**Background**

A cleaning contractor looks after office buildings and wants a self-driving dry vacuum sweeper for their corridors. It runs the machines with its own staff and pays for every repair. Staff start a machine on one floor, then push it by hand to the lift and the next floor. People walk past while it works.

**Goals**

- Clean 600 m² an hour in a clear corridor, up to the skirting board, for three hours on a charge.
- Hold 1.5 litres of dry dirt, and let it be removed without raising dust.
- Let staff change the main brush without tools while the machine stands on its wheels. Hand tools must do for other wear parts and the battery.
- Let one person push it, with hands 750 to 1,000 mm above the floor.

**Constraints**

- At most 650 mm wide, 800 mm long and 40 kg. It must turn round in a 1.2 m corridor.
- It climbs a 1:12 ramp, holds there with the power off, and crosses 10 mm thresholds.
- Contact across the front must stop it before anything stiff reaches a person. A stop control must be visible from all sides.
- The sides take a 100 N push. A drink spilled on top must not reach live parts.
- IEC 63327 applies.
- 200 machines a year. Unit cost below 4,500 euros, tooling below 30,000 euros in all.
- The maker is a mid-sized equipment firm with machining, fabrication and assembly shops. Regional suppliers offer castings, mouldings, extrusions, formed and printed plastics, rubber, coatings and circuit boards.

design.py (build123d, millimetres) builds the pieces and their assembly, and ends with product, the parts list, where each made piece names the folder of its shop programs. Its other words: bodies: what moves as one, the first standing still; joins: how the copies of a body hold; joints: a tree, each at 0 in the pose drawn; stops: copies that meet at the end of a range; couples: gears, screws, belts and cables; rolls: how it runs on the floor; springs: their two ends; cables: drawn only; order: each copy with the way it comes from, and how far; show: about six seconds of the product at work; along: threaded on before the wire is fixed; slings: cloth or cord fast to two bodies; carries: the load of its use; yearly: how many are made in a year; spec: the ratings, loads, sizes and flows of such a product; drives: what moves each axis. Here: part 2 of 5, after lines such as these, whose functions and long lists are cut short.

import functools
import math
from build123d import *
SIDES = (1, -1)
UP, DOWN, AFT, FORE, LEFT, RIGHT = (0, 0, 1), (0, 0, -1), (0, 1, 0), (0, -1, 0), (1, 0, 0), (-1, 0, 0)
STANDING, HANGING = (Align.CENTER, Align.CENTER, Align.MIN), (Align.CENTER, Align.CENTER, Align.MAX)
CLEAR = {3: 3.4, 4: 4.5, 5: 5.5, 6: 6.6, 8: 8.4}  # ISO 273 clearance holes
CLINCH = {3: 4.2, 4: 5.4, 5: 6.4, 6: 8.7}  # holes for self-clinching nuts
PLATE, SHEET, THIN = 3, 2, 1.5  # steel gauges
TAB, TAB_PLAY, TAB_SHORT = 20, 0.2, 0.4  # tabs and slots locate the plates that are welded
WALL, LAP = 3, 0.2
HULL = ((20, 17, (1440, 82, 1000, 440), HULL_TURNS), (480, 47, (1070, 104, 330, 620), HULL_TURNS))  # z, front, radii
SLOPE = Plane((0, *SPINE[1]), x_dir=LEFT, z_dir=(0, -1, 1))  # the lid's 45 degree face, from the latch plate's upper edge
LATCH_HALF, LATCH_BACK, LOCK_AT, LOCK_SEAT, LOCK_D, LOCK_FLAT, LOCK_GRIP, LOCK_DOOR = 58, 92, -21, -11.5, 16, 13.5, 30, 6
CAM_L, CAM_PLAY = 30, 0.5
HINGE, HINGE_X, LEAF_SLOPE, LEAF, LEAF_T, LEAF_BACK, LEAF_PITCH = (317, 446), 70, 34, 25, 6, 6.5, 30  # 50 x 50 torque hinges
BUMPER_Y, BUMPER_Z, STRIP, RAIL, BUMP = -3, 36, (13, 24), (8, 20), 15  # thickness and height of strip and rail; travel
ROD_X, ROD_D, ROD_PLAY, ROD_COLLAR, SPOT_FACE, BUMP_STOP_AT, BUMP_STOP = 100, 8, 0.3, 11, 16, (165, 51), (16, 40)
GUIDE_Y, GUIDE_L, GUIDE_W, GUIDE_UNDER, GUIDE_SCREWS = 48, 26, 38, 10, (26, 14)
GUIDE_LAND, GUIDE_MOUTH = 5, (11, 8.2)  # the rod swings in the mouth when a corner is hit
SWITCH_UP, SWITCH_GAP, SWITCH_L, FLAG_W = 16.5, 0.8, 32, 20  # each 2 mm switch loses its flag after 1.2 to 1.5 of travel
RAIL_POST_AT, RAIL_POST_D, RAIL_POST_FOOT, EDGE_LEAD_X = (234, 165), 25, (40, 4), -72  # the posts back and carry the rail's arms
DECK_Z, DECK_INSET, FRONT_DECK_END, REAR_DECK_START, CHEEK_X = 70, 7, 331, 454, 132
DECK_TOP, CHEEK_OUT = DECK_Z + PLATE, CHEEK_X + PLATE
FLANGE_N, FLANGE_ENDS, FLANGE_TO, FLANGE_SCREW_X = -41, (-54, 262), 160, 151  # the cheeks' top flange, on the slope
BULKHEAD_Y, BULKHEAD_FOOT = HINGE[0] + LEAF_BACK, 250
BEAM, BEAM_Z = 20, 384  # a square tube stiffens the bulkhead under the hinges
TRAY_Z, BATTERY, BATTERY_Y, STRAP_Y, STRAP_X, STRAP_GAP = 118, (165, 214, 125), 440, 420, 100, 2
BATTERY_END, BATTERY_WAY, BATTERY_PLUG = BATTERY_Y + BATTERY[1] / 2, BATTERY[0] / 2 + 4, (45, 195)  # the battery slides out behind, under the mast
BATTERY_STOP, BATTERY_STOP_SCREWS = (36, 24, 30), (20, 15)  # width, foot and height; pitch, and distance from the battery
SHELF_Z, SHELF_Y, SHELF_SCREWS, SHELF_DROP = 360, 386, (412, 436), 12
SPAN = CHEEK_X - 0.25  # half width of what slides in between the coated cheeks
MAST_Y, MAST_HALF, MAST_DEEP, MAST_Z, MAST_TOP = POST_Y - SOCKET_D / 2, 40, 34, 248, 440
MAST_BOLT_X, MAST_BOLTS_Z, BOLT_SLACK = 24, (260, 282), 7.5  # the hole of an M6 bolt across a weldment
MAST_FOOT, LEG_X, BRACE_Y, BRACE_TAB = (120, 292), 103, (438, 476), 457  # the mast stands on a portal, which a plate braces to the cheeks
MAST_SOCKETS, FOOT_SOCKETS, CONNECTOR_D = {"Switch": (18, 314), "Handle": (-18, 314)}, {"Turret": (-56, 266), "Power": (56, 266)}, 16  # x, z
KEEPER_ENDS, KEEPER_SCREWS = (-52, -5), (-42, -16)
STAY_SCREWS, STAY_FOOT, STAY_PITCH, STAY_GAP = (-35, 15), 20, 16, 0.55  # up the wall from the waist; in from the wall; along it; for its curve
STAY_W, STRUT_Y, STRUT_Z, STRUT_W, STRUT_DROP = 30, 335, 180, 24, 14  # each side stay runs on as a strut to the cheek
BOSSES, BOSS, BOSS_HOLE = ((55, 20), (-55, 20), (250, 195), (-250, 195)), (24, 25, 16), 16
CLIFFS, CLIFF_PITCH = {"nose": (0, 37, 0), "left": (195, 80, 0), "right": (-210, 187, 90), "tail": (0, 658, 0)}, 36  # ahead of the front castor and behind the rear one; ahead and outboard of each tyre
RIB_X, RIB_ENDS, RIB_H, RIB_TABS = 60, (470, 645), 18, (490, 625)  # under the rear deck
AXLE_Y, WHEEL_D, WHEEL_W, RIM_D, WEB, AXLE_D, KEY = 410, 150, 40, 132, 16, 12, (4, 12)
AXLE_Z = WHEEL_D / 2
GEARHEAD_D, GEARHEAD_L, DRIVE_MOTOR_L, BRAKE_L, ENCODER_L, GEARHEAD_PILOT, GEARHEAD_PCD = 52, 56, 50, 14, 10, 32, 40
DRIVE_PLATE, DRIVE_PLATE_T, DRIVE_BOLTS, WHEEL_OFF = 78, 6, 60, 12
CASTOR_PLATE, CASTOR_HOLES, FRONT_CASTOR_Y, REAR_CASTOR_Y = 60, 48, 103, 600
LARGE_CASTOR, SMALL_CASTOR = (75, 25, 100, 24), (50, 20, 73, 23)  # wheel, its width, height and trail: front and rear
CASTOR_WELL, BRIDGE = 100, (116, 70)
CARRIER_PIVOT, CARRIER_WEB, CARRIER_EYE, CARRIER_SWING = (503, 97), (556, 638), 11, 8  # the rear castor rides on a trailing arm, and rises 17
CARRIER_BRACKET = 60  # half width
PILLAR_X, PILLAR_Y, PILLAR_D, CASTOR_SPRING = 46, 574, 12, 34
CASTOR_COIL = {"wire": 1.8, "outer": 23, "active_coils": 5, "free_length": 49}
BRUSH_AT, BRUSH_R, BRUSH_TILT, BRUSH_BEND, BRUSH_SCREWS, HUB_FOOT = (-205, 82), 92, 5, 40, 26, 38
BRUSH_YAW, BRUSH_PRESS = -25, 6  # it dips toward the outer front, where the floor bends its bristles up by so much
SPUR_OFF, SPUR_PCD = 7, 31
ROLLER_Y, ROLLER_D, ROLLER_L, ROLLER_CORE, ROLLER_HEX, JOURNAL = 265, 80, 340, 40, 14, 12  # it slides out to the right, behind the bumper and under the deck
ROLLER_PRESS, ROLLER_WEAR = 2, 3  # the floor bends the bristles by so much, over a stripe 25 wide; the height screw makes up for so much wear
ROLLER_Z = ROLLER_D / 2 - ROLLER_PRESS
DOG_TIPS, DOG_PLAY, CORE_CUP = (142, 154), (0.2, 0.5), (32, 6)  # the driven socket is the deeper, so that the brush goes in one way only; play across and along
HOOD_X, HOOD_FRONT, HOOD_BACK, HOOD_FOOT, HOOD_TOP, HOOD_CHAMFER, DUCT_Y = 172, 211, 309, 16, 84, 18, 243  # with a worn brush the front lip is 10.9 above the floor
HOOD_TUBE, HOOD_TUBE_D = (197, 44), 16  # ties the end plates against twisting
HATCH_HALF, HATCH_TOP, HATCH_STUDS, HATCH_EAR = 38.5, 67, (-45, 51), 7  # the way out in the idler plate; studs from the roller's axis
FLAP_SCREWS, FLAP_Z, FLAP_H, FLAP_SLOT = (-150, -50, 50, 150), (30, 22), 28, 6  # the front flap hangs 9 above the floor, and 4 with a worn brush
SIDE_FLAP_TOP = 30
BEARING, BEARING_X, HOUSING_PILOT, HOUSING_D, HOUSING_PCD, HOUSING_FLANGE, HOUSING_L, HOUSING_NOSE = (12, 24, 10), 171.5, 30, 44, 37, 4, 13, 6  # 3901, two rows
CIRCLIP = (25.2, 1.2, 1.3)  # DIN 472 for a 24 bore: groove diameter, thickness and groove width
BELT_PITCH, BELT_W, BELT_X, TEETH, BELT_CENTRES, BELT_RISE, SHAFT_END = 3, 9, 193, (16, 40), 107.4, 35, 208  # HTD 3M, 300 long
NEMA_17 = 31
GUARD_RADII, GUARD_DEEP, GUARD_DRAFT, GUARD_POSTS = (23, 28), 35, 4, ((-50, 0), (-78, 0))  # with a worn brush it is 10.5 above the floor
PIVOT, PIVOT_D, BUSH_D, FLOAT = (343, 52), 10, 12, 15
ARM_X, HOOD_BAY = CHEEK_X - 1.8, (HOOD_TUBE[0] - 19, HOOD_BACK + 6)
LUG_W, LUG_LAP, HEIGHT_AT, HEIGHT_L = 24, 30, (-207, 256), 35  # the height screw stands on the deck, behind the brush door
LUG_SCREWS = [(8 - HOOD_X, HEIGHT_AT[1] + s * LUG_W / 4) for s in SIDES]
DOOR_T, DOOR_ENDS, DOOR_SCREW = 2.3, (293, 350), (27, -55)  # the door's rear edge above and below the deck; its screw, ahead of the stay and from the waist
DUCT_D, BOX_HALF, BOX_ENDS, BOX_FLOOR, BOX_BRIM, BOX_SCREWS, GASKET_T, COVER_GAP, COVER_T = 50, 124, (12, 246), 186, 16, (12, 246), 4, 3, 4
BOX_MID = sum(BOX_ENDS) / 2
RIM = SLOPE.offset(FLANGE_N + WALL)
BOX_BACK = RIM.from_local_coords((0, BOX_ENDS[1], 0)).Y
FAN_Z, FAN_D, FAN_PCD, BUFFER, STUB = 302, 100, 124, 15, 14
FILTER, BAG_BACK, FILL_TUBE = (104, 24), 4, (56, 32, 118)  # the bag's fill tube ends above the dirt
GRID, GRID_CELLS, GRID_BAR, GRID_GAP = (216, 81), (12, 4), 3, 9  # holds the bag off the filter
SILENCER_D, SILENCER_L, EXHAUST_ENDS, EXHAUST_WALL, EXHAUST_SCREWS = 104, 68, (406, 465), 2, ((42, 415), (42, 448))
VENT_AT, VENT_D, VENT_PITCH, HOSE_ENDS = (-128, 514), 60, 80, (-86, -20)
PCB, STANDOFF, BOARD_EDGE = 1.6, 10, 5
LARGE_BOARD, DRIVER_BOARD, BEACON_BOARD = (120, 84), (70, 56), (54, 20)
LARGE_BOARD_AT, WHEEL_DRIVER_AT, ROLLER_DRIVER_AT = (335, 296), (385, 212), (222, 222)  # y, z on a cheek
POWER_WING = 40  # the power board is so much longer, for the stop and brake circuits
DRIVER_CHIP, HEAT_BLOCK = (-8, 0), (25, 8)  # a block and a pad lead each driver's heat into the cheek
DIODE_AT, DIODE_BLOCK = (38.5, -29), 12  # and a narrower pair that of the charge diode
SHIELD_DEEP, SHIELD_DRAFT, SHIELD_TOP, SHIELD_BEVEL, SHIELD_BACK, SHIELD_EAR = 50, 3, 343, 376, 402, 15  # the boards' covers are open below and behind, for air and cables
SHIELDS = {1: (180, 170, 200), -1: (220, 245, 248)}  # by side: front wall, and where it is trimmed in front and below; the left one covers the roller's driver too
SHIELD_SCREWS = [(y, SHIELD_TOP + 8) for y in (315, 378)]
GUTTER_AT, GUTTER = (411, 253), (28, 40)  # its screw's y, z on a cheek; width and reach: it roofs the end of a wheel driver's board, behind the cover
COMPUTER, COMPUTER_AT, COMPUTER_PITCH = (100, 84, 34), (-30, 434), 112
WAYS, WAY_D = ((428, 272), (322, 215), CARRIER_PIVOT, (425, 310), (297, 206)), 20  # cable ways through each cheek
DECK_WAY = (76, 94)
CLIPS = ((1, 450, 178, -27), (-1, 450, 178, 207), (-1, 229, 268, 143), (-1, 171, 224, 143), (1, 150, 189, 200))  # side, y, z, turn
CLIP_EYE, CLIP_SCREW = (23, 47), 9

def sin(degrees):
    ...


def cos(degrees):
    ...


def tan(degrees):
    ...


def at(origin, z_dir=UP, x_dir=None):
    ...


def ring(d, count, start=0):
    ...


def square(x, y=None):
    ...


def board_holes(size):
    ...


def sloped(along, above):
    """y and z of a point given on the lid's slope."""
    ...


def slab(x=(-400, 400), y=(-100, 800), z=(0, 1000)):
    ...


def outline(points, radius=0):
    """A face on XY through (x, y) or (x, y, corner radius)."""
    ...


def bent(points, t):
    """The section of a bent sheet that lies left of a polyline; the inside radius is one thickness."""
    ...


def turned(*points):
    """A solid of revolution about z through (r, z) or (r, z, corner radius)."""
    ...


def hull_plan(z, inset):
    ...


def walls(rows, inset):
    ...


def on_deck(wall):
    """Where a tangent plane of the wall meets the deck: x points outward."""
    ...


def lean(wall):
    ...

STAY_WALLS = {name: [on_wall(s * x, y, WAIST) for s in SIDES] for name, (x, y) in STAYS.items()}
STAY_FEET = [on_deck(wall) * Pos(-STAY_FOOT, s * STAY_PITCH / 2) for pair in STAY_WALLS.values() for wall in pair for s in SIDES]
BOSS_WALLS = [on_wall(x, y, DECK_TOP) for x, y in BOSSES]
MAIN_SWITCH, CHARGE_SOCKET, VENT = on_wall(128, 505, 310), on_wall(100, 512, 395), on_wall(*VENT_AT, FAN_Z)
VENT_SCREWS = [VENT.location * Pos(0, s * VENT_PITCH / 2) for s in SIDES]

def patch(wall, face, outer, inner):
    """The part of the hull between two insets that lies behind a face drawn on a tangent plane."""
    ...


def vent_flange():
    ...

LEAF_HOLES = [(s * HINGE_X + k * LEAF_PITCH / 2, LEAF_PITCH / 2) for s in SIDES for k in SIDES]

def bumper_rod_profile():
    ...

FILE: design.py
def make_bumper_rod():
    profile = bumper_rod_profile()
    with BuildPart() as rod:
        add(turned((0, 0), *profile, (0, profile[-1][1])))
        with Locations((0, 0, 0), (0, 0, profile[-1][1])):
            Hole(2, 11)
            Hole(1.65, 14)
    return rod.part


GUIDE_TOP = DECK_Z - BUMPER_Z
GUIDE_HOLES = [(x, GUIDE_L / 2 + y) for x, y in square(*GUIDE_SCREWS)]


def guide_outline():
    return outline([(-GUIDE_W / 2, -GUIDE_UNDER, 8), (GUIDE_W / 2, -GUIDE_UNDER, 8), (GUIDE_W / 2, GUIDE_TOP), (-GUIDE_W / 2, GUIDE_TOP)])


def make_bumper_guide():
    with BuildPart() as guide:
        extrude(Plane.XZ * guide_outline(), GUIDE_L, dir=AFT)
        with Locations(at((0, 0, 0), FORE), at((0, 0, SWITCH_UP), FORE)):
            Hole(ROD_D / 2)  # reamed for the rod; above it tapped M8 x 1 for the switch
        with BuildSketch(Plane.XZ.offset(-GUIDE_L)):
            RectangleRounded(*GUIDE_MOUTH, ROD_D / 2)
        extrude(amount=GUIDE_L - GUIDE_LAND, mode=Mode.SUBTRACT)
        with Locations(*((x, y, GUIDE_TOP) for x, y in GUIDE_HOLES)):
            Hole(2, 11)
            Hole(1.65, 14)
    return guide.part


def make_bumper_flag():
    """Stops the rod on its way out, and is the switch's target; the deck keeps it from turning."""
    with BuildPart() as flag:
        with BuildSketch():
            add(outline([(-FLAG_W / 2, -9, 6), (FLAG_W / 2, -9, 6), (FLAG_W / 2, GUIDE_TOP - 1), (-FLAG_W / 2, GUIDE_TOP - 1)], 1))
            Circle(CLEAR[4] / 2, mode=Mode.SUBTRACT)
        extrude(amount=SHEET)
    return flag.part


def rail_post_profile():
    ledge, r, foot = BUMPER_Z - RAIL[1] / 2 - 1 - DECK_Z, RAIL_POST_D / 2, RAIL_POST_FOOT[0] / 2
    return [(r - 0.5, 0), (r, -0.5), (r, ledge, 1), (foot - 0.5, ledge), (foot, ledge - 0.5), (foot, ledge - RAIL_POST_FOOT[1])]


def make_rail_post():
    profile = rail_post_profile()
    with BuildPart() as post:
        add(turned((0, 0), *profile, (0, profile[-1][1])))
        Hole(3, 15)
        Hole(2.5, 19)
    return post.part


def make_bumper_stop():
    with BuildPart() as stop:
        Cylinder(BUMP_STOP[0] / 2, BUMP_STOP[1], align=HANGING)
        chamfer(stop.edges().filter_by(GeomType.CIRCLE), 0.5)
        Hole(3, 12)
        Hole(2.5, 16)
    return stop.part


def make_tube(outer, inner, length):
    with BuildPart() as tube:
        with BuildSketch():
            Circle(outer / 2)
            Circle(inner / 2, mode=Mode.SUBTRACT)
        extrude(amount=length)
    return tube.part


# ---------------------------------------------------------------- frame

BRACKET = Pos(*BRUSH_AT, DECK_TOP) * Rot(0, 0, BRUSH_YAW)
BRUSH = BRACKET * Pos(0, BRUSH_BEND) * Rot(BRUSH_TILT, 0, 0) * Pos(0, -BRUSH_BEND, SHEET)  # the gear motor's face
BRACKET_SCREWS = [(s * 13, BRUSH_BEND + 20) for s in SIDES]
CLIFF_PLACES = [Pos(x, y, DECK_Z) * Rot(180, 0, turn) for x, y, turn in CLIFFS.values()]
CLIFF_SCREWS = [place * Pos(s * CLIFF_PITCH / 2, 0) for place in CLIFF_PLACES for s in SIDES]
BOSS_PLACES = [on_deck(wall) for wall in BOSS_WALLS]
DECK_WAYS = [Pos(s * DECK_WAY[0], DECK_WAY[1], DECK_Z) for s in SIDES]
LID_SWITCH = (100, LOCK_AT)
DRIVE_BOLT_PLACES = [(AXLE_Y + y, AXLE_Z + z) for y, z in square(DRIVE_BOLTS)]
BUMP_STOPS = [Pos(s * BUMP_STOP_AT[0], BUMP_STOP_AT[1], DECK_Z) for s in SIDES]
RAIL_POSTS = [Pos(s * RAIL_POST_AT[0], RAIL_POST_AT[1], DECK_Z) for s in SIDES]
BRACKET_FEET = [BRACKET * Pos(screw) for screw in BRACKET_SCREWS]
CHEEK_TABS, BULKHEAD_TABS, TRAY_TABS = (80, 510), (272, 340), (360, 470)  # y, z and y of their middles
TAB_OUT = PLATE - TAB_SHORT


def across(x, y, z, side=1):
    """A place whose z points out of the robot's side and whose y points up."""
    return at((side * x, y, z), (side, 0, 0), (0, side, 0))


CLIP_PLACES = [across(CHEEK_OUT, y, z, side) * Rot(0, 0, turn) for side, y, z, turn in CLIPS]
CLIP_FEET = [place * Pos(-CLIP_SCREW, 0) for place in CLIP_PLACES]
STRUT_FEET = [across(CHEEK_OUT, STRUT_Y, STRUT_Z - STRUT_DROP, side) for side in SIDES]
SHIELD_FEET = [across(CHEEK_OUT, y, z, side) for side in SIDES for y, z in SHIELD_SCREWS]


def holes(d, *places):
    """Round faces, to be taken out of a sketch."""
    return [Pos(*tuple(p.position if isinstance(p, Location) else p)[:2]) * Face(Wire.make_circle(d / 2)) for p in places]


def slots(wide, high, *places):
    """Faces with room for tabs of that section, to be taken out of a sketch."""
    x, y = (wide + TAB_PLAY) / 2, (high + TAB_PLAY) / 2
    return [Pos(place) * outline([(-x, -y), (x, -y), (x, y), (-x, y)]) for place in places]


def deck_holes():
    cheeks = slots(PLATE, TAB, *((s * (CHEEK_X + PLATE / 2), y) for s in SIDES for y in CHEEK_TABS))
    return holes(CLEAR[5], *STAY_FEET) + holes(3, *CLIFF_SCREWS) + holes(10, *CLIFF_PLACES) + cheeks


def make_front_deck():
    front, back = HOOD_BAY
    with BuildPart() as deck:
        with BuildSketch():
            add(hull_plan(DECK_Z, DECK_INSET))
            Rectangle(600, 2 * FRONT_DECK_END, mode=Mode.INTERSECT)
            add(outline([(-192, front), (82, front), (82, 140), (SHAFT_END + 6, 140), (SHAFT_END + 6, back), (-192, back)], 6), mode=Mode.SUBTRACT)  # roller deck
            add(Pos(*BRUSH_AT) * Rot(0, 0, BRUSH_YAW) * outline([(-25, -BRUSH_BEND), (25, -BRUSH_BEND), (25, BRUSH_BEND + 2), (-25, BRUSH_BEND + 2)], 3), mode=Mode.SUBTRACT)  # side brush
            add(holes(CASTOR_WELL, (0, FRONT_CASTOR_Y)) + slots(PLATE, TAB, *((s * (BRIDGE[0] - PLATE) / 2, FRONT_CASTOR_Y) for s in SIDES)), mode=Mode.SUBTRACT)
            add(deck_holes() + holes(CLINCH[4], *BRACKET_FEET), mode=Mode.SUBTRACT)
            add(holes(CLEAR[6], *BUMP_STOPS, *RAIL_POSTS), mode=Mode.SUBTRACT)
            add(holes(CLEAR[4], *((s * ROD_X + u, GUIDE_Y + v) for s in SIDES for u, v in GUIDE_HOLES)), mode=Mode.SUBTRACT)
            add(holes(CLEAR[5], *(place * Pos(-BOSS_HOLE, 0) for place in BOSS_PLACES)) + holes(WAY_D, *DECK_WAYS), mode=Mode.SUBTRACT)
        extrude(amount=PLATE)
    return deck.part


def make_rear_deck():
    bay = AXLE_Y + WHEEL_D / 2 + 8
    with BuildPart() as deck:
        with BuildSketch():
            add(hull_plan(DECK_Z, DECK_INSET))
            half = [(CHEEK_OUT + 6, REAR_DECK_START), (CHEEK_OUT + 6, bay), (300, bay), (300, 800)]
            add(outline(half + [(-x, y) for x, y in half[::-1]], 3), mode=Mode.INTERSECT)
            with Locations((0, REAR_CASTOR_Y)):
                RectangleRounded(CASTOR_PLATE + 6, CASTOR_PLATE + 6, 3, mode=Mode.SUBTRACT)
            add(deck_holes() + holes(CLEAR[8], *((s * PILLAR_X, PILLAR_Y) for s in SIDES)), mode=Mode.SUBTRACT)
            add(slots(TAB, PLATE, *((x, MAST_Y + PLATE / 2) for x in (-LEG_X, 0, LEG_X))) + slots(PLATE, TAB, *((s * RIB_X, y) for s in SIDES for y in RIB_TABS)), mode=Mode.SUBTRACT)
        extrude(amount=PLATE)
    return deck.part


def cheek(side, boards):
    """A cheek, drawn on the left: it bridges the roller deck, and carries a drive module, boards and the dust box."""
    (first, last), knee = FLANGE_ENDS, FLANGE_N - 2 * PLATE
    low, top, arch = AXLE_Z - DRIVE_PLATE / 2 - 2, SHELF_Z - SHEET, BOX_FLOOR - 6
    front, rear = ([(y - TAB / 2, DECK_TOP), (y - TAB / 2, DECK_TOP - TAB_OUT), (y + TAB / 2, DECK_TOP - TAB_OUT), (y + TAB / 2, DECK_TOP)] for y in CHEEK_TABS)
    edge = [(55, DECK_TOP), *front, (105, DECK_TOP), (105, arch - 35, 20), (140, arch, 20), (290, arch, 20), (321, arch - 30, 20), (321, DECK_TOP), (FRONT_DECK_END + 1, DECK_TOP),
            (FRONT_DECK_END + 1, low, 4), (REAR_DECK_START - 1, low, 8), (REAR_DECK_START - 1, DECK_TOP), *rear, (535, DECK_TOP), (445, top, 10), (332, top, 8), (332, 392, 8),
            (*sloped(last, knee - 12), 8), sloped(last, knee), sloped(first, knee), (*sloped(first, knee - 14), 3)]
    with BuildPart() as part:
        with BuildSketch(Plane.YZ.offset(CHEEK_X)):
            add(outline(edge))
            add(outline([(350, 144), (480, 144), (472, 172), (350, 172)], 10), mode=Mode.SUBTRACT)
            add(holes(GEARHEAD_D + 0.4, (AXLE_Y, AXLE_Z)) + holes(WAY_D, *WAYS), mode=Mode.SUBTRACT)  # the gearhead's body pilots the drive module
            add(slots(PLATE, TAB, *((BULKHEAD_Y + PLATE / 2, z) for z in BULKHEAD_TABS)), mode=Mode.SUBTRACT)
            add(slots(TAB, SHEET, *((y, TRAY_Z - SHEET / 2) for y in TRAY_TABS), (BRACE_TAB, MAST_Z - SHEET / 2)), mode=Mode.SUBTRACT)
            with Locations((PIVOT[0], PIVOT[1] - 15)):  # the roller deck drops out of this slot
                SlotCenterToCenter(30, CLEAR[6], rotation=90, mode=Mode.SUBTRACT)
            add(holes(3, *((foot.position.Y, foot.position.Z) for foot in CLIP_FEET if foot.position.X * side > 0)), mode=Mode.SUBTRACT)
            add(holes(CLINCH[6], *DRIVE_BOLT_PLACES) + holes(BOLT_SLACK, *((y, SHELF_Z - SHELF_DROP) for y in SHELF_SCREWS)), mode=Mode.SUBTRACT)
            add(holes(CLINCH[4], (STRUT_Y, STRUT_Z - STRUT_DROP)) + holes(3, *SHIELD_SCREWS, GUTTER_AT), mode=Mode.SUBTRACT)
            add(holes(3, *((y + u, z + v) for pattern, (y, z) in boards for u, v in pattern)), mode=Mode.SUBTRACT)
        extrude(amount=PLATE)
        end = SLOPE.location * Pos(0, last) * Rot(90, 0, 0)
        extrude(end * bent([(CHEEK_OUT, knee - 5), (CHEEK_OUT, FLANGE_N - PLATE), (FLANGE_TO, FLANGE_N - PLATE)], PLATE), last - first)
        with Locations(*(SLOPE.location * Pos(FLANGE_SCREW_X, along, FLANGE_N) for along in (*KEEPER_SCREWS, *BOX_SCREWS, BOX_MID))):
            Hole(CLINCH[4] / 2, 5)
    return part.part


CONTROLLER_HOLES, DRIVER_HOLES = board_holes(LARGE_BOARD), board_holes(DRIVER_BOARD)
POWER_HOLES = CONTROLLER_HOLES + [(x - POWER_WING, y) for x, y in CONTROLLER_HOLES if x < 0]


def make_left_cheek():
    return cheek(1, ((POWER_HOLES, LARGE_BOARD_AT), (DRIVER_HOLES, WHEEL_DRIVER_AT), (DRIVER_HOLES, ROLLER_DRIVER_AT)))


def make_right_cheek():
    with BuildPart() as part:
        mirror(cheek(-1, ((CONTROLLER_HOLES, LARGE_BOARD_AT), (DRIVER_HOLES, WHEEL_DRIVER_AT))), Plane.YZ)
    return part.part


def make_bulkhead():
    half = [(CHEEK_X, BULKHEAD_FOOT), (CHEEK_X, 385), (HINGE_X + LEAF, HINGE[1] - 2, 4), (HINGE_X - LEAF, HINGE[1] - 2, 4), (20, 405, 10)]
    with BuildPart() as bulkhead:
        with BuildSketch(Plane.XZ):
            add(outline(half + [(-x, *rest) for x, *rest in half[::-1]]))
            with Locations(*((0, z) for z in BULKHEAD_TABS)):
                Rectangle(2 * (CHEEK_X + TAB_OUT), TAB)
            add(holes(DUCT_D + 14, (0, FAN_Z)) + holes(CLINCH[4], *((x, FAN_Z + z) for x, z in ring(FAN_PCD, 3, 90))), mode=Mode.SUBTRACT)
            add(holes(CLINCH[5], *((x, HINGE[1] - down) for x, down in LEAF_HOLES)) + holes(44, (92, 325), (-92, 325)), mode=Mode.SUBTRACT)
        extrude(amount=-PLATE)
    return bulkhead.part


def make_hinge_beam():
    with BuildPart() as beam:
        with BuildSketch(Plane.YZ):
            RectangleRounded(BEAM, BEAM, 2 * THIN)
            RectangleRounded(BEAM - 2 * THIN, BEAM - 2 * THIN, THIN, mode=Mode.SUBTRACT)
        extrude(amount=CHEEK_X, both=True)
    return beam.part


BATTERY_STOP_FEET = [Pos(x, BATTERY_END + BATTERY_STOP_SCREWS[1], TRAY_Z) for x, _ in ring(BATTERY_STOP_SCREWS[0], 2)]


def make_battery_tray():
    end, waist, (wide, foot, _) = BATTERY[1] / 2, TRAY_TABS[1] + TAB - BATTERY_Y, BATTERY_STOP
    half = [(CHEEK_X, waist), (BATTERY_WAY - 2, waist + 25), (BATTERY_WAY - 2, end, 6), (wide / 2, end, 3), (wide / 2, end + foot, 4)]
    with BuildPart() as tray:
        extrude(Plane.YZ * bent([(-end - SHEET, 18), (-end - SHEET, -SHEET), (waist, -SHEET)], SHEET), CHEEK_X, both=True)
        extrude(outline(half + [(-x, *rest) for x, *rest in half[::-1]]), -SHEET)
        with Locations(*((0, y - BATTERY_Y) for y in TRAY_TABS)):
            Box(2 * (CHEEK_X + TAB_OUT), TAB, SHEET, align=HANGING)
        with BuildSketch():
            with GridLocations(64, 0, 2, 1):
                RectangleRounded(42, 160, 12)
            add(holes(CLINCH[4], *((s * STRAP_X, STRAP_Y - BATTERY_Y) for s in SIDES), *(Pos(0, -BATTERY_Y) * place for place in BATTERY_STOP_FEET)))
        extrude(amount=-SHEET, mode=Mode.SUBTRACT)
    return tray.part


def make_battery_stop():
    wide, foot, high = BATTERY_STOP
    with BuildPart() as stop:
        extrude(Plane.YZ * bent([(0, high), (0, 0), (foot, 0)], PLATE), wide / 2, both=True)
        with Locations((0, BATTERY_STOP_SCREWS[1])):
            with GridLocations(BATTERY_STOP_SCREWS[0], 0, 2, 1):
                Hole(CLEAR[5] / 2)
    return stop.part


def make_battery_strap():
    half = [(STRAP_X + 8, 0), (BATTERY[0] / 2 + THIN, 0), (BATTERY[0] / 2 + THIN, BATTERY[2] + STRAP_GAP)]
    with BuildPart() as strap:
        extrude(Plane.XZ * bent([(-x, z) for x, z in half] + half[::-1], PLATE), 12.5, both=True)
        with GridLocations(2 * STRAP_X, 0, 2, 1):
            Hole(CLEAR[5] / 2, 5)
    return strap.part


MAST_SCREWS, FOOT_SCREWS = ([(s * MAST_BOLT_X, z) for z in heights for s in SIDES] for heights in ([SHELF_Z - SHELF_DROP], MAST_BOLTS_Z))


def make_mast():
    with BuildPart() as mast:
        extrude(bent([(MAST_HALF, -MAST_DEEP), (MAST_HALF, 0), (-MAST_HALF, 0), (-MAST_HALF, -MAST_DEEP)], PLATE), MAST_TOP - MAST_Z)
        with BuildSketch(Plane.XZ.shift_origin((0, 0, -MAST_Z))):
            add(holes(BOLT_SLACK, *MAST_SCREWS) + holes(CLINCH[6], *FOOT_SCREWS) + holes(CONNECTOR_D + 0.3, *MAST_SOCKETS.values()))
        extrude(amount=PLATE, mode=Mode.SUBTRACT)
    return mast.part


def make_mast_foot():
    """A portal over the battery."""
    (out, top), lintel = MAST_FOOT, MAST_Z - SHEET
    half = [(BATTERY_WAY, lintel, 4), (BATTERY_WAY, DECK_TOP), (out, DECK_TOP), (out, lintel - 30, 20), (out - 14, lintel + 22, 20), (MAST_HALF + 20, top, 20)]
    with BuildPart() as foot:
        with BuildSketch(Plane.XZ):
            add(outline(half + [(-x, *rest) for x, *rest in half[::-1]]))
            with Locations(*((s * LEG_X, DECK_TOP) for s in SIDES)):
                Rectangle(TAB, 2 * TAB_OUT)
            add(holes(BOLT_SLACK, *FOOT_SCREWS) + holes(CONNECTOR_D + 0.3, *FOOT_SOCKETS.values()) + holes(WAY_D, (LEG_X, BATTERY_PLUG[1])), mode=Mode.SUBTRACT)
        extrude(amount=-PLATE)
    return foot.part


def make_mast_brace():
    half = [(CHEEK_X, BRACE_Y[0]), (CHEEK_X, BRACE_Y[1]), (LEG_X, MAST_Y)]
    with BuildPart() as brace:
        with BuildSketch():
            add(outline(half + [(-x, y) for x, y in half[::-1]]))
            with Locations((0, BRACE_TAB)):
                Rectangle(2 * (CHEEK_X + TAB_OUT), TAB)
        extrude(amount=-SHEET)
    return brace.part


def make_carrier_bracket():
    """Its flanges carry the pivot of the castor carrier, and the battery tray lies on it."""
    half, front = CARRIER_BRACKET, CARRIER_PIVOT[0] - 14 - MAST_Y
    with BuildPart() as bracket:
        extrude(bent([(half, front), (half, PLATE), (-half, PLATE), (-half, front)], PLATE), TRAY_Z - SHEET - DECK_TOP)
        with Locations((0, PLATE / 2)):
            Box(TAB, PLATE, TAB_OUT, align=HANGING)
        with Locations(at((0, CARRIER_PIVOT[0] - MAST_Y, CARRIER_PIVOT[1] - DECK_TOP), LEFT)):
            Hole(4.1, half + 1)
    return bracket.part


def make_castor_bridge():
    half, high = BRIDGE[0] / 2, LARGE_CASTOR[2] - DECK_Z
    with BuildPart() as bridge:
        extrude(Plane.XZ * bent([(half, 0), (half, high), (-half, high), (-half, 0)], PLATE), BRIDGE[1] / 2, both=True)
        with GridLocations(BRIDGE[0] - PLATE, 0, 2, 1):
            Box(PLATE, TAB, TAB_OUT, align=HANGING)
        with Locations(*((x, y, high) for x, y in square(CASTOR_HOLES))):
            Hole(CLEAR[6] / 2)
    return bridge.part


def channel(half, ends, floor):
    """A web between two values of y, with the start of a flange bent up on each side."""
    top = floor + 3 * PLATE
    return Solid.extrude(Plane.XZ.offset(-ends[0]) * bent([(-half, top), (-half, floor), (half, floor), (half, top)], PLATE), (0, ends[1] - ends[0], 0))


def make_tail_rib():
    front, back = RIB_ENDS
    with BuildPart() as rib:
        with BuildSketch():
            add(outline([(front, 0), (front, -RIB_H, 10), (back, -RIB_H, 10), (back, 0)]))
            with Locations(*((y, 0) for y in RIB_TABS)):
                Rectangle(TAB, 2 * TAB_OUT)
        extrude(amount=PLATE / 2, both=True)
    return rib.part


def make_shelf():
    end, back, drop, tongue = SHELF_SCREWS[1] + 12, MAST_Y - PLATE, SHELF_DROP + 10, MAST_HALF - 2 * PLATE
    half = [(CHEEK_X - 14, end), (84, end + 30, 10), (tongue, back - MAST_DEEP)]
    with BuildPart() as shelf:
        extrude(Plane.XZ.offset(-end) * bent([(SPAN, -drop), (SPAN, 0), (-SPAN, 0), (-SPAN, -drop)], PLATE), end - SHELF_Y)
        extrude(outline(half + [(-x, *rest) for x, *rest in half[::-1]]), -PLATE)
        extrude(Plane.YZ * bent([(back, -drop), (back, 0), (back - MAST_DEEP - 2, 0)], PLATE), tongue, both=True)
        with Locations(*(at((s * CHEEK_X, y, -SHELF_DROP), LEFT) for s in SIDES for y in SHELF_SCREWS), *(at((x, back, -SHELF_DROP), AFT) for x, _ in MAST_SCREWS)):
            Hole(CLINCH[6] / 2, 4)
        with Locations(*((COMPUTER_AT[0] + s * COMPUTER_PITCH / 2, COMPUTER_AT[1]) for s in SIDES)):
            Hole(CLINCH[4] / 2, 4)
        with Locations(*EXHAUST_SCREWS):
            Hole(CLEAR[4] / 2, 4)
    return shelf.part


def make_lock_keeper():
    with BuildPart() as keeper:
        with BuildSketch():
            with Locations((0, sum(KEEPER_ENDS) / 2)):
                RectangleRounded(2 * FLANGE_TO, KEEPER_ENDS[1] - KEEPER_ENDS[0], 3)
            with Locations((CAM_L / 2 - 3, LOCK_AT)):
                SlotOverall(CAM_L + 16, 21, mode=Mode.SUBTRACT)  # the unlocked cam passes here
            add(holes(CLEAR[5], *((s * FLANGE_SCREW_X, along) for s in SIDES for along in KEEPER_SCREWS)), mode=Mode.SUBTRACT)
            add(holes(3, *((LID_SWITCH[0] + s * CLIFF_PITCH / 2, LID_SWITCH[1]) for s in SIDES)) + holes(10, LID_SWITCH), mode=Mode.SUBTRACT)
        extrude(amount=PLATE)
    return keeper.part


def stay(wall, strut=False, ear=False):
    """Stands on the deck and lies against the inside of the skirt and the shell. Its strut reaches the cheek, and its ear takes the brush door's screw."""
    tilt, high, own = lean(wall), STRUT_Z - DECK_TOP, on_deck(wall).inverse()
    inside = -(WALL + STAY_GAP) / cos(tilt)
    top, face, screws = inside - high * tan(tilt), own * wall.location * Pos(0, 0, -WALL - STAY_GAP), [(0, up) for up in STAY_SCREWS]
    section = [(-STAY_FOOT - 8, 0), (inside, 0), (top, high), (top - 20, high)]
    with BuildPart() as part:
        extrude(Plane.XZ * bent(section if strut else section[:-1], PLATE), STAY_W / 2, both=True)
        if strut:
            foot = own * Pos(CHEEK_OUT, STRUT_Y, STRUT_Z)
            ends = [tuple((foot * Pos(20, s * STRUT_W / 2)).position)[:2] for s in SIDES]
            extrude(Pos(0, 0, high) * outline([(top - 20, -STAY_W / 2), (top - 20, STAY_W / 2), *ends]), -PLATE)
            extrude(foot * (Plane.XZ * bent([(20, 0), (0, 0), (0, -STRUT_DROP - 8)], PLATE)), STRUT_W / 2, both=True)
            with Locations(own * STRUT_FEET[0]):
                Hole(CLEAR[5] / 2, 4)
        if ear:
            ahead, up = DOOR_SCREW
            screws.append((-ahead, up))
            extrude(face * outline([(0, up - 8), (-ahead - 8, up - 8, 4), (-ahead - 8, up + 8, 4), (0, up + 8)]), -PLATE)
        with Locations(*((-STAY_FOOT, s * STAY_PITCH / 2) for s in SIDES), *(face * Pos(screw) for screw in screws)):
            Hole(CLINCH[4] / 2, 4)
    return part.part


def make_left_side_stay():
    return stay(STAY_WALLS["Side"][0], strut=True)


def make_right_side_stay():
    with BuildPart() as part:
        mirror(stay(STAY_WALLS["Side"][0], strut=True, ear=True), Plane.XZ)
    return part.part


def make_hip_stay():
    return stay(STAY_WALLS["Hip"][0])


def make_cable_clip():
    near, far = CLIP_EYE
    with BuildPart() as clip:
        with BuildSketch(Plane.YZ):
            add(outline([(-6, 0), (6, 0), (6, far + 2.5, 5.5), (-6, far + 2.5, 5.5)]))
            with Locations((0, (near + far) / 2)):
                SlotOverall(far - near, 7, rotation=90, mode=Mode.SUBTRACT)
            with Locations((0, far)):  # the cables are pushed in through this slit
                Rectangle(2.4, 8, mode=Mode.SUBTRACT)
        extrude(amount=3, both=True)
        extrude(outline([(-CLIP_SCREW - 5, -6, 3), (0, -6), (0, 6), (-CLIP_SCREW - 5, 6, 3)]), 4)
        with Locations((-CLIP_SCREW, 0)):
            Hole(CLEAR[3] / 2)
    return clip.part


# ---------------------------------------------------------------- wheels and castors


def make_drive_plate():
    with BuildPart() as plate:
        with BuildSketch():
            RectangleRounded(DRIVE_PLATE, DRIVE_PLATE, 8)
            Circle(GEARHEAD_PILOT / 2, mode=Mode.SUBTRACT)  # H7, for the gearhead's pilot
        extrude(amount=DRIVE_PLATE_T)
        chamfer(plate.faces().sort_by(Axis.Z)[0].inner_wires()[0].edges(), 0.4)
        with Locations(*ring(GEARHEAD_PCD, 4)):
            Hole(CLEAR[5] / 2)
        with Locations(*square(DRIVE_BOLTS)):
            Hole(CLEAR[6] / 2)
    return plate.part


HUB_RIM, HUB_BREAK, KEY_DEPTH = 4, 0.5, 1.8  # the rim's edges and the bore's mouth are chamfered
HUB_INNER_EDGE, HUB_OUTER_EDGE = [(RIM_D / 2 - HUB_BREAK, 0), (RIM_D / 2, HUB_BREAK)], [(RIM_D / 2 - HUB_BREAK, WHEEL_W), (RIM_D / 2, WHEEL_W - HUB_BREAK)]
HUB_DISH = [(RIM_D / 2 - HUB_RIM + HUB_BREAK, WHEEL_W), (RIM_D / 2 - HUB_RIM, WHEEL_W - HUB_BREAK), (RIM_D / 2 - HUB_RIM, WEB, 3), (AXLE_D / 2, WEB)]


def make_wheel_hub():
    with BuildPart() as hub:
        add(turned((AXLE_D / 2, HUB_BREAK), (AXLE_D / 2 + HUB_BREAK, 0), *HUB_INNER_EDGE, *HUB_OUTER_EDGE[::-1], *HUB_DISH))
        with Locations((AXLE_D / 2 + KEY_DEPTH, 0)):  # DIN 6885 keyway
            Box(AXLE_D / 2, KEY[0], 2 * WHEEL_W, align=(Align.MAX, Align.CENTER, Align.CENTER), mode=Mode.SUBTRACT)
    return hub.part


def make_tyre():
    with BuildPart() as tyre:
        add(turned((RIM_D / 2, 1), (WHEEL_D / 2, 1, 5), (WHEEL_D / 2, WHEEL_W - 1, 5), (RIM_D / 2, WHEEL_W - 1)))
    return tyre.part


CARRIER_X, CARRIER_TOP = CARRIER_BRACKET + 1.5, DECK_TOP + PLATE  # inner face of its arms; top of its web


def make_castor_carrier():
    (y, z), (front, back), eye, root = CARRIER_PIVOT, CARRIER_WEB, CARRIER_EYE, DECK_TOP + 3 * PLATE
    side = outline([(front, root), (back, root), (back, z - 4, 4), (PILLAR_Y + 12, z + eye, 20), (y - eye, z + eye, 10), (y - eye, z - eye, 10), (front, z - eye, 2)])
    with BuildPart() as carrier:
        add(channel(CARRIER_X + PLATE, CARRIER_WEB, DECK_TOP))
        for x in (-CARRIER_X - PLATE, CARRIER_X):
            extrude(Plane.YZ.offset(x) * side, PLATE, dir=LEFT)
        with Locations(at((0, y, z), LEFT)):
            Hole(BUSH_D / 2, CARRIER_X + 5)  # H7, for the bushes
        with BuildSketch(Plane.XY.offset(DECK_TOP)):
            add(holes(CLEAR[6], *((u, REAR_CASTOR_Y + v) for u, v in square(CASTOR_HOLES))))
            with Locations(*((s * PILLAR_X, PILLAR_Y - 1.5) for s in SIDES)):
                SlotCenterToCenter(3, PILLAR_D + 1.6, rotation=90)
        extrude(amount=PLATE, mode=Mode.SUBTRACT)
    return carrier.part


PILLAR_HEX, PILLAR_HEAD, PILLAR_STOP, PILLAR_STUD, PILLAR_THREAD = 24, 5, 18, 8, 15

def pillar_profile():
    y, z = CARRIER_PIVOT
    stop = round(z + (PILLAR_Y + PILLAR_STOP / 2 - y) * tan(CARRIER_SWING) - (z - CARRIER_TOP) / cos(CARRIER_SWING) - DECK_TOP, 2)
    seat, r = CARRIER_TOP + CASTOR_SPRING - DECK_TOP, PILLAR_D / 2
    return [(PILLAR_STUD / 2 - 0.9, -PILLAR_THREAD), (PILLAR_STUD / 2, 0.9 - PILLAR_THREAD), (PILLAR_STUD / 2, 0), (r, 0), (r, stop), (PILLAR_STOP / 2, stop), (PILLAR_STOP / 2, seat)]


def make_guide_pillar():
    profile = pillar_profile()
    with BuildPart() as pillar:
        add(turned((0, -PILLAR_THREAD), *profile, (0, profile[-1][1])))
        with BuildSketch(Plane.XY.offset(profile[-1][1])):
            RegularPolygon(PILLAR_HEX / 2, 6, major_radius=False)
        extrude(amount=PILLAR_HEAD)
    return pillar.part


def make_castor_spring():
    return make_tube(CASTOR_COIL["outer"], CASTOR_COIL["outer"] - 2 * CASTOR_COIL["wire"], CASTOR_SPRING)


# ---------------------------------------------------------------- brushes

SPUR_SCREWS = [(x, SPUR_OFF + y) for x, y in ring(SPUR_PCD, 6, 30) if abs(x) > 1]
HUB_TOP, HUB_SET, HUB_D, HUB_FLANGE = 7, 15, 16, (36, 8)


def make_brush_bracket():
    reach = BRUSH_BEND + 16
    with BuildPart() as bracket:
        extrude(Plane.YZ * bent([(BRUSH_BEND - reach * cos(BRUSH_TILT), -reach * sin(BRUSH_TILT)), (BRUSH_BEND, 0), (BRUSH_BEND + 30, 0)], SHEET), 22, both=True)
        fillet([e for e in bracket.edges() if abs(e.length - SHEET) < 0.01 and e.center().Y < 0], 19)
        with Locations(*BRACKET_SCREWS):
            Hole(CLEAR[4] / 2)
        with Locations(BRACKET.inverse() * BRUSH):
            Hole(6.2)
            with Locations(*SPUR_SCREWS):
                Hole(CLEAR[3] / 2)
    return bracket.part


def make_brush_hub():
    length = HUB_FOOT - HUB_TOP
    with BuildPart() as hub:
        add(turned((0, 0), (HUB_FLANGE[0] / 2, 0), (HUB_FLANGE[0] / 2, HUB_FLANGE[1]), (HUB_D / 2, HUB_FLANGE[1], 1), (HUB_D / 2, length), (0, length)))
        with Locations((0, 0, length)):
            CounterSinkHole(3, 3.4, counter_sink_angle=90)  # H7, for the 6 mm flatted shaft
        with Locations(*ring(BRUSH_SCREWS, 2)):
            Hole(2, HUB_FLANGE[1])
        with Locations(at((0, -HUB_D / 2, HUB_FOOT - HUB_SET), FORE)):
            Hole(2, HUB_D / 2)
    return hub.part


def on_hood(*points):
    """Places (y, z) or (y, z, corner radius), about the roller's axis."""
    return [(y - ROLLER_Y, z - ROLLER_Z, *rest) for y, z, *rest in points]


def hood_section():
    """From the rear lip over the top to the front lip."""
    return on_hood((HOOD_BACK, HOOD_FOOT), (HOOD_BACK, HOOD_TOP - HOOD_CHAMFER), (HOOD_BACK - HOOD_CHAMFER, HOOD_TOP), (HOOD_FRONT, HOOD_TOP), (HOOD_FRONT, HOOD_FOOT))


FLAPS = [at((0, y, z), (0, s, 0), (-s, 0, 0)) for s, y, z in zip((-1, 1), (HOOD_FRONT, HOOD_BACK), FLAP_Z)]


HOOD_TABS = on_hood((HOOD_FRONT + TAB, HOOD_TOP - THIN / 2, TAB, THIN), (HOOD_FRONT + THIN / 2, HOOD_TUBE[1] + 12, THIN, TAB))  # y, z, and their section
SMALL_TAB = TAB / 2


def make_roller_hood():
    with BuildPart() as hood:
        extrude(Plane.YZ * bent(hood_section(), THIN), HOOD_X, both=True)
        for y, z, *section in HOOD_TABS:
            with Locations((0, y, z)):
                Box(2 * (HOOD_X + TAB_OUT), *section)
        arms = slots(PLATE, SMALL_TAB, *((s * (ARM_X - PLATE / 2), PIVOT[1] - ROLLER_Z) for s in SIDES))
        extrude([Plane.XZ.offset(ROLLER_Y - HOOD_BACK) * face for face in arms], PLATE, both=True, mode=Mode.SUBTRACT)
        with Locations((0, DUCT_Y - ROLLER_Y, HOOD_TOP - ROLLER_Z)):
            Hole(DUCT_D / 2 - THIN, 4)
        with Locations(*(Pos(0, -ROLLER_Y, -ROLLER_Z) * flap * Pos(x, 0) for flap in FLAPS for x in FLAP_SCREWS)):
            Hole(CLINCH[3] / 2, 4)
        with Locations(*((x, y - ROLLER_Y, HOOD_TOP - ROLLER_Z) for x, y in LUG_SCREWS)):
            Hole(CLINCH[3] / 2, 4)
    return hood.part


def bearing_holes():
    return holes(HOUSING_PILOT + 0.3, (0, 0)) + holes(3, *ring(HOUSING_PCD, 3, 90))


def hood_holes():
    return holes(HOOD_TUBE_D + TAB_PLAY, *on_hood(HOOD_TUBE)) + [slots(*(max(side, SHEET) for side in section), (y, z))[0] for y, z, *section in HOOD_TABS]


def plate_nose():
    """The front edge of an end plate, round the tube and down to the lip."""
    return on_hood((HOOD_TUBE[0] - 13, HOOD_TUBE[1] + 14, 8), (HOOD_TUBE[0] - 13, HOOD_TUBE[1] - 7, 10), (HOOD_FRONT, HOOD_FOOT))


def make_idler_plate():
    """Its opening lets the roller brush through."""
    (back, foot), top, ear = hood_section()[0], HATCH_TOP - ROLLER_Z, HATCH_STUDS[1] + HATCH_EAR
    hatch = [(-HATCH_HALF, foot, 1), (-HATCH_HALF, top, 12), (HATCH_HALF, top, 6), (HATCH_HALF, foot, 1)]
    with BuildPart() as plate:
        with BuildSketch():
            add(outline([(ear, foot), (ear, HATCH_EAR), (back, 2 * HATCH_EAR), *hood_section()[1:4], *plate_nose(), *hatch], 2 * THIN))
            add(hood_holes() + holes(4, *((y, 0) for y in HATCH_STUDS)), mode=Mode.SUBTRACT)
        extrude(amount=PLATE)
    return plate.part


def make_idler_cover():
    (back, foot), top, (front, rear) = hood_section()[0], HATCH_TOP + 0.5 - ROLLER_Z, (HATCH_STUDS[0] - HATCH_EAR, HATCH_STUDS[1] + HATCH_EAR)
    with BuildPart() as cover:
        with BuildSketch():
            add(outline([(rear, foot), (rear, HATCH_EAR), (back - 2, top), (front, top), (front, foot)], 2 * THIN))
            add(bearing_holes() + holes(CLEAR[4], *((y, 0) for y in HATCH_STUDS)), mode=Mode.SUBTRACT)
        extrude(amount=PLATE)
    return cover.part


def make_motor_plate():
    motor = Rot(0, 0, -BELT_RISE) * Pos(-BELT_CENTRES, 0)
    corners = [(*tuple((motor * Pos(-29, y)).position)[:2], 12) for y in (29, -29)]
    with BuildPart() as plate:
        with BuildSketch():
            add(outline([*hood_section()[:3], *on_hood((DUCT_Y + 10, HOOD_TOP)), *corners, *plate_nose()], 2 * THIN))
            add(bearing_holes() + hood_holes() + holes(3, *(Rot(0, 0, -BELT_RISE) * Pos(post) for post in GUARD_POSTS)), mode=Mode.SUBTRACT)
            with Locations(motor):  # NEMA 17 face, slotted to tension the belt
                SlotCenterToCenter(5, 22.4, mode=Mode.SUBTRACT)
                with Locations(*square(NEMA_17)):
                    SlotCenterToCenter(5, CLEAR[3], mode=Mode.SUBTRACT)
        extrude(amount=PLATE)
    return plate.part


def make_float_arm():
    root = HOOD_BACK - PIVOT[0]
    top = (DECK_Z - PIVOT[1]) * cos(FLOAT) - (PIVOT[0] - HOOD_BAY[1]) * sin(FLOAT)  # this edge meets the deck at the end of the float
    with BuildPart() as arm:
        with BuildSketch():
            add(outline([(root, -16), (12, -12, 8), (12, top, 8), (root, top)]))
            with Locations((root, 0)):
                Rectangle(2 * (THIN - TAB_SHORT), SMALL_TAB)
            Circle(BUSH_D / 2, mode=Mode.SUBTRACT)
        extrude(amount=PLATE / 2, both=True)
    return arm.part


def make_hood_lug():
    """Lies on the hood's right end, and reaches out over the deck."""
    half, root = LUG_W / 2, LUG_LAP - HOOD_X - HEIGHT_AT[0]
    with BuildPart() as lug:
        extrude(outline([(root, -half), (root, half), (-half, half, 8), (-half, -half, 8)], 2), PLATE)
        Hole(CLINCH[6] / 2)
        with Locations(*(Vector(screw) - Vector(HEIGHT_AT) for screw in LUG_SCREWS)):
            Hole(CLEAR[3] / 2)
    return lug.part


def make_hood_tube():
    return make_tube(HOOD_TUBE_D, HOOD_TUBE_D - 2 * THIN, 2 * (HOOD_X + TAB_OUT))


def make_hood_spigot():
    return make_tube(DUCT_D, DUCT_D - 2 * THIN, 10)


def make_pivot_shaft():
    with BuildPart() as shaft:
        Cylinder(PIVOT_D / 2, 2 * SPAN)
        chamfer(shaft.edges().filter_by(GeomType.CIRCLE), 0.5)
        with Locations((0, 0, SPAN), (0, 0, -SPAN)):
            Hole(3, 12)
            Hole(2.5, 16)
    return shaft.part


SHAFT_SHOULDER, SHAFT_TAIL, SHAFT_FLAT, JOURNAL_GRIP, PULLEY_PLAY = BEARING_X, BEARING_X + BEARING[2] + 1, 10, 0.01, 0.02
DOG_CONE = (4.5, 4)  # radius at the tip and length of the cone that finds the brush's socket


def stub_shaft(tip, end):
    """A hexagon dog for the brush's socket, and a journal behind it."""
    small, cone = DOG_CONE
    with BuildPart() as shaft:
        add(rod(JOURNAL + JOURNAL_GRIP, SHAFT_SHOULDER, SHAFT_TAIL))  # m5, for a 3901 bearing
        add(rod(JOURNAL - PULLEY_PLAY, SHAFT_SHOULDER, end))
        chamfer(shaft.faces().sort_by(Axis.Z)[-1].edges(), 0.5)
        add(hexagon(ROLLER_HEX, tip, SHAFT_SHOULDER) & turned((0, tip), (small, tip), (small + cone, tip + cone), (small + cone, end), (0, end)))
    return shaft.part


def make_roller_shaft():
    with BuildPart() as shaft:
        add(stub_shaft(DOG_TIPS[0], SHAFT_END))
        add(slab(y=(JOURNAL / 2 - 1, JOURNAL), z=(SHAFT_END - SHAFT_FLAT, SHAFT_END)), mode=Mode.SUBTRACT)  # for the pulley's set screw
    return shaft.part


def make_idler_shaft():
    return stub_shaft(DOG_TIPS[1], SHAFT_TAIL)


HOUSING_SEAT, HOUSING_BORE, HOUSING_MOUTH = BEARING_X + BEARING[2] - HOOD_X, BEARING[1] + 0.01, 20
CIRCLIP_AT = BEARING_X - HOOD_X - CIRCLIP[2]


def make_bearing_housing():
    """Its nose reaches into the cup in the brush's end, and keeps hair off the shaft."""
    pilot, seat, flange, nose = HOUSING_PILOT / 2, HOUSING_BORE / 2, PLATE + HOUSING_FLANGE, -HOUSING_NOSE
    with BuildPart() as housing:
        add(turned((seat, nose + 0.5), (seat + 0.5, nose), (pilot - 0.5, nose), (pilot, nose + 0.5), (pilot, PLATE), (HOUSING_D / 2, PLATE), (HOUSING_D / 2, flange), (pilot, flange),
                   (pilot, HOUSING_L), (HOUSING_MOUTH / 2, HOUSING_L), (HOUSING_MOUTH / 2, HOUSING_SEAT), (seat, HOUSING_SEAT)))  # 24 H7, for a 3901
        add(rod(CIRCLIP[0], CIRCLIP_AT, CIRCLIP_AT + CIRCLIP[2]), mode=Mode.SUBTRACT)
        with Locations(*ring(HOUSING_PCD, 3, 90)):
            Hole(CLEAR[3] / 2)
    return housing.part


def wrapped(large, small):
    """The outline round two circles: the roller's lies at the origin, the motor's along -x."""
    wrap = math.degrees(math.asin((large - small) / BELT_CENTRES))
    a, b, c, d = ((x - r * sin(wrap), s * r * cos(wrap)) for x, r in ((0, large), (-BELT_CENTRES, small)) for s in SIDES)
    arcs = [Edge.make_three_point_arc(b, (large, 0), a), Edge.make_three_point_arc(c, (-BELT_CENTRES - small, 0), d)]
    return Face(Wire([arcs[0], Edge.make_line(a, c), arcs[1], Edge.make_line(d, b)]))


def guard_form(wall, below=0):
    with BuildPart() as form:
        extrude(Pos(0, 0, -below) * wrapped(*(r + wall + below * tan(GUARD_DRAFT) for r in GUARD_RADII)), below + GUARD_DEEP + wall, taper=GUARD_DRAFT)
        fillet(form.faces().sort_by(Axis.Z)[-1].edges(), 5 + wall)
    return form.part


def make_belt_guard():
    with BuildPart() as guard:
        add(guard_form(THIN, -LAP))
        add(guard_form(0), mode=Mode.SUBTRACT)
        with Locations(*GUARD_POSTS):
            Hole(CLEAR[3] / 2)
    return guard.part


def make_hood_flap():
    with BuildPart() as flap:
        with BuildSketch():
            with Locations((0, 7 - FLAP_H / 2)):
                RectangleRounded(2 * HOOD_X - 1, FLAP_H, 2)
            with Locations(*((x, -FLAP_SLOT / 2) for x in FLAP_SCREWS)):  # the flap can be set higher
                SlotCenterToCenter(FLAP_SLOT, CLEAR[3], rotation=90, mode=Mode.SUBTRACT)
        extrude(amount=SHEET)
    return flap.part


def make_side_flap():
    """Its hem slopes, and lies 0.5 above the floor when the brush is worn out."""
    ends = (HOOD_FRONT + 2, HOOD_BACK - 2)
    hem = [(y, 0.5 + ROLLER_WEAR * (PIVOT[0] - y) / (PIVOT[0] - ROLLER_Y)) for y in ends]
    with BuildPart() as flap:
        with BuildSketch():
            add(outline(on_hood(*hem, *((y, SIDE_FLAP_TOP) for y in ends[::-1])), 2))
            Circle(HOUSING_D / 2 + 0.5, mode=Mode.SUBTRACT)
        extrude(amount=SHEET)
    return flap.part


def make_flap_strip():
    with BuildPart() as strip:
        with BuildSketch():
            RectangleRounded(ROLLER_L - 14, 14, 2)
            add(holes(CLEAR[3], *((x, 0) for x in FLAP_SCREWS)), mode=Mode.SUBTRACT)
        extrude(amount=THIN)
    return strip.part


# ---------------------------------------------------------------- air path

BOX = RIM.location * Rot(0, 180, 0)  # the box is drawn as it is formed, rim down
PORTS = [at((0, DUCT_Y, BOX_FLOOR)), at((0, BOX_BACK, FAN_Z), FORE)]


@functools.cache
def box_room():
    (y, z), rear = (sloped(along, FLANGE_N + WALL) for along in BOX_ENDS)
    with BuildPart() as room:
        extrude(BOX.inverse() * (Plane.YZ * outline([(y, z), (y + (z - BOX_FLOOR) / tan(41), BOX_FLOOR), (BOX_BACK, BOX_FLOOR), rear])), BOX_HALF, both=True)
        for s in SIDES:
            split(bisect_by=Plane((s * BOX_HALF, 0, 0), z_dir=(s * cos(3), 0, sin(3))), keep=Keep.BOTTOM)
        fillet([e for e in room.edges() if e.center().Z > 1], 10)
    return room.part


def make_dust_box():
    with BuildPart() as box:
        offset(box_room(), WALL)
        split(bisect_by=Plane.XY)
        with Locations((0, BOX_MID)):
            Box(2 * FLANGE_TO, BOX_ENDS[1] - BOX_ENDS[0] + 2 * BOX_BRIM, WALL, align=STANDING)
        add(box_room(), mode=Mode.SUBTRACT)
        with Locations(*(BOX.inverse() * port for port in PORTS)):
            Hole(DUCT_D / 2, 5)
        with Locations(*((s * FLANGE_SCREW_X, along) for s in SIDES for along in (*BOX_SCREWS, BOX_MID))):
            Hole(CLEAR[5] / 2, 5)
    return box.part


def make_box_gasket():
    with BuildPart() as gasket:
        with BuildSketch():
            RectangleRounded(2 * BOX_HALF + 28, BOX_ENDS[1] - BOX_ENDS[0] + 28, 20)
            offset(amount=-11, mode=Mode.SUBTRACT)
        extrude(amount=GASKET_T)
    return gasket.part


KNOBS = ring(170, 2)


def make_box_cover():
    with BuildPart() as cover:
        with BuildSketch():
            RectangleRounded(2 * BOX_HALF + 30, BOX_ENDS[1] - BOX_ENDS[0] + 30, 20)
            RectangleRounded(2 * FLANGE_TO, 60, 10)
            add(holes(CLEAR[5], *ring(2 * FLANGE_SCREW_X, 2)) + holes(CLEAR[4], *KNOBS), mode=Mode.SUBTRACT)
        extrude(amount=COVER_T)
    return cover.part


SPIGOT_FLANGE, SPIGOT_BORE, SPIGOT_NOSE = 64, 44, 21


def spigot_profile():
    r = DUCT_D / 2 - 0.1
    return [(r - 1, -WALL - STUB), (r, 1 - WALL - STUB), (r, 0), (SPIGOT_FLANGE / 2, 0), (SPIGOT_FLANGE / 2, WALL), (r, WALL), (r, SPIGOT_NOSE - 1), (r - 1, SPIGOT_NOSE)]


def make_duct_spigot():
    with BuildPart() as spigot:
        add(turned((SPIGOT_BORE / 2, -WALL - STUB), *spigot_profile(), (SPIGOT_BORE / 2, SPIGOT_NOSE)))
    return spigot.part


def make_fan_sleeve():
    return make_tube(DUCT_D + 4, DUCT_D - 2, 34)


def make_silencer():
    return make_tube(SILENCER_D, FAN_D - 2, SILENCER_L)


def make_bag_guard():
    """Drawn from the filter's back: it stands on four legs, and its ring is pushed over the filter."""
    (d, face), cell = FILTER, [(size - GRID_BAR) / count for size, count in zip(GRID, GRID_CELLS)]
    with BuildPart() as guard:
        with BuildSketch(Plane.XY.offset(face + GRID_GAP)):
            RectangleRounded(*GRID, 3)
            with GridLocations(*cell, *GRID_CELLS):
                RectangleRounded(cell[0] - GRID_BAR, cell[1] - GRID_BAR, 2, mode=Mode.SUBTRACT)
        extrude(amount=GRID_BAR)
        add(turned((d / 2 + 0.7, face - 10), (d / 2 + 2, face - 10), (d / 2 + 2, face + 1), (d / 2 - 0.02, face + 1), (d / 2 - 0.02, face - 9)))
        with Locations((0, 0, face + 0.5)):
            with PolarLocations(d / 2 + 0.5, 4, 45):
                Box(2.4, GRID_BAR, GRID_GAP, align=STANDING)
        with Locations(*((x, y, -WALL) for x, y in square(10 * cell[0], 2 * cell[1]))):
            Cylinder(2.5, WALL + face + GRID_GAP + 1, align=STANDING)
    return guard.part


EXHAUST = at(VENT.origin, (VENT.z_dir.X, VENT.z_dir.Y, 0), DOWN)
EXHAUST_D = VENT_D + 2 * EXHAUST_WALL


def make_exhaust_duct():
    """A can behind the blower, with a stub for the hose to the grille in the shell."""
    (front, back), r, wall, can = EXHAUST_ENDS, SILENCER_D / 2 - 0.3, EXHAUST_WALL, at((0, 0, FAN_Z), AFT, LEFT)
    with BuildPart() as duct:
        add(can * turned((0, front), (r + wall, front), (r + wall, back, 4 + wall), (0, back)))
        add(EXHAUST * rod(EXHAUST_D, -135, HOSE_ENDS[0] + STUB))
        with Locations(*((x, y, SHELF_Z - PLATE) for x, y in EXHAUST_SCREWS)):
            Cylinder(5, 36, align=HANGING)
        add(can * turned((0, front), (r + 1, front), (r, front + 3), (r, back - wall, 4), (0, back - wall)), mode=Mode.SUBTRACT)
        add(EXHAUST * rod(VENT_D, -135, 0), mode=Mode.SUBTRACT)
        with Locations(*((x, y, SHELF_Z - PLATE) for x, y in EXHAUST_SCREWS)):
            Hole(1.4, 13)
    return duct.part


def make_exhaust_hose():
    return make_tube(EXHAUST_D + 4, EXHAUST_D - 2, HOSE_ENDS[1] - HOSE_ENDS[0])


def make_vent_spigot():
    with BuildPart() as spigot:
        add(patch(VENT, vent_flange(), WALL + 0.05, WALL + 8))
        add(EXHAUST * rod(EXHAUST_D, HOSE_ENDS[1] - STUB, 12) & walls(HULL, WALL + 2))
        add(EXHAUST * rod(VENT_D, HOSE_ENDS[0], 20), mode=Mode.SUBTRACT)
        with Locations(*VENT_SCREWS):
            Hole(1.4, 13)
    return spigot.part


# ---------------------------------------------------------------- boards


def bare_board(shape, d, places):
    with BuildPart() as board:
        with BuildSketch():
            add(shape)
            add(holes(d, *places), mode=Mode.SUBTRACT)
        extrude(amount=PCB)
    return board.part


def card(size):
    x, y = size[0] / 2, size[1] / 2
    return outline([(-x, -y), (x, -y), (x, y), (-x, y)], 2)


def make_power_board():
    return bare_board(Pos(-POWER_WING / 2, 0) * card((LARGE_BOARD[0] + POWER_WING, LARGE_BOARD[1])), 3.2, POWER_HOLES)


def make_controller_board():
    return bare_board(card(LARGE_BOARD), 3.2, CONTROLLER_HOLES)


def make_driver_board():
    return bare_board(card(DRIVER_BOARD), 3.2, DRIVER_HOLES)


def make_heat_block(length=HEAT_BLOCK[0]):
    with BuildPart() as heat_block:
        Box(length, *HEAT_BLOCK, align=STANDING)
    return heat_block.part


def make_diode_block():
    return make_heat_block(DIODE_BLOCK)


def shield_form(side, grow):
    """A pan that stands on the cheek and tucks under its flange, and a pad for the ear. A spill runs off the roof outward."""
    (front, _, foot), draft, below, ((first, _), (last, _)) = SHIELDS[side], tan(SHIELD_DRAFT), -8, SHIELD_SCREWS
    faces = [((front, 0, 0), (-1, 0, draft)), ((*sloped(0, FLANGE_N - PLATE - 6), 0), (-cos(45), sin(45), draft)), ((0, SHIELD_TOP, 0), (0, 1, draft)),
             ((SHIELD_BEVEL, SHIELD_TOP, SHIELD_DEEP), (tan(25), tan(10), 1)), ((SHIELD_BACK + 15, 0, 0), (1, 0, draft)), ((0, foot - 15, 0), (0, -1, draft))]
    with BuildPart() as pan:
        add(slab((0, 800), (0, 800), (below, SHIELD_DEEP + grow)))
        for origin, outward in faces:
            split(bisect_by=Plane(origin, z_dir=outward).offset(grow), keep=Keep.BOTTOM)
        fillet([edge for edge in pan.edges() if edge.center().Z > 0], 4 + grow)
        with BuildPart() as pad:
            with BuildSketch(Plane(((first + last) / 2, SHIELD_TOP, below))):
                RectangleRounded(last - first + 18 + 2 * grow, 2 * (SHIELD_EAR + grow), 6 + grow)
            extrude(amount=grow - below, taper=SHIELD_DRAFT)
            fillet(pad.faces().sort_by(Axis.Z)[-1].edges(), 2 + grow)
    return pan.part if side > 0 else pan.part.mirror(Plane.YZ)


def board_cover(side):
    (_, start, foot), outside, inside = SHIELDS[side], shield_form(side, THIN), shield_form(side, 0)
    with BuildPart() as cover:
        add(outside)
        add(inside, mode=Mode.SUBTRACT)
        add(slab(sorted((side * start, side * SHIELD_BACK)), (foot, 800)), mode=Mode.INTERSECT)
        with Locations(*((side * y, z) for y, z in SHIELD_SCREWS)):
            Hole(2, 5)
    return cover.part


def make_power_cover():
    return board_cover(1)


def make_controller_cover():
    return board_cover(-1)
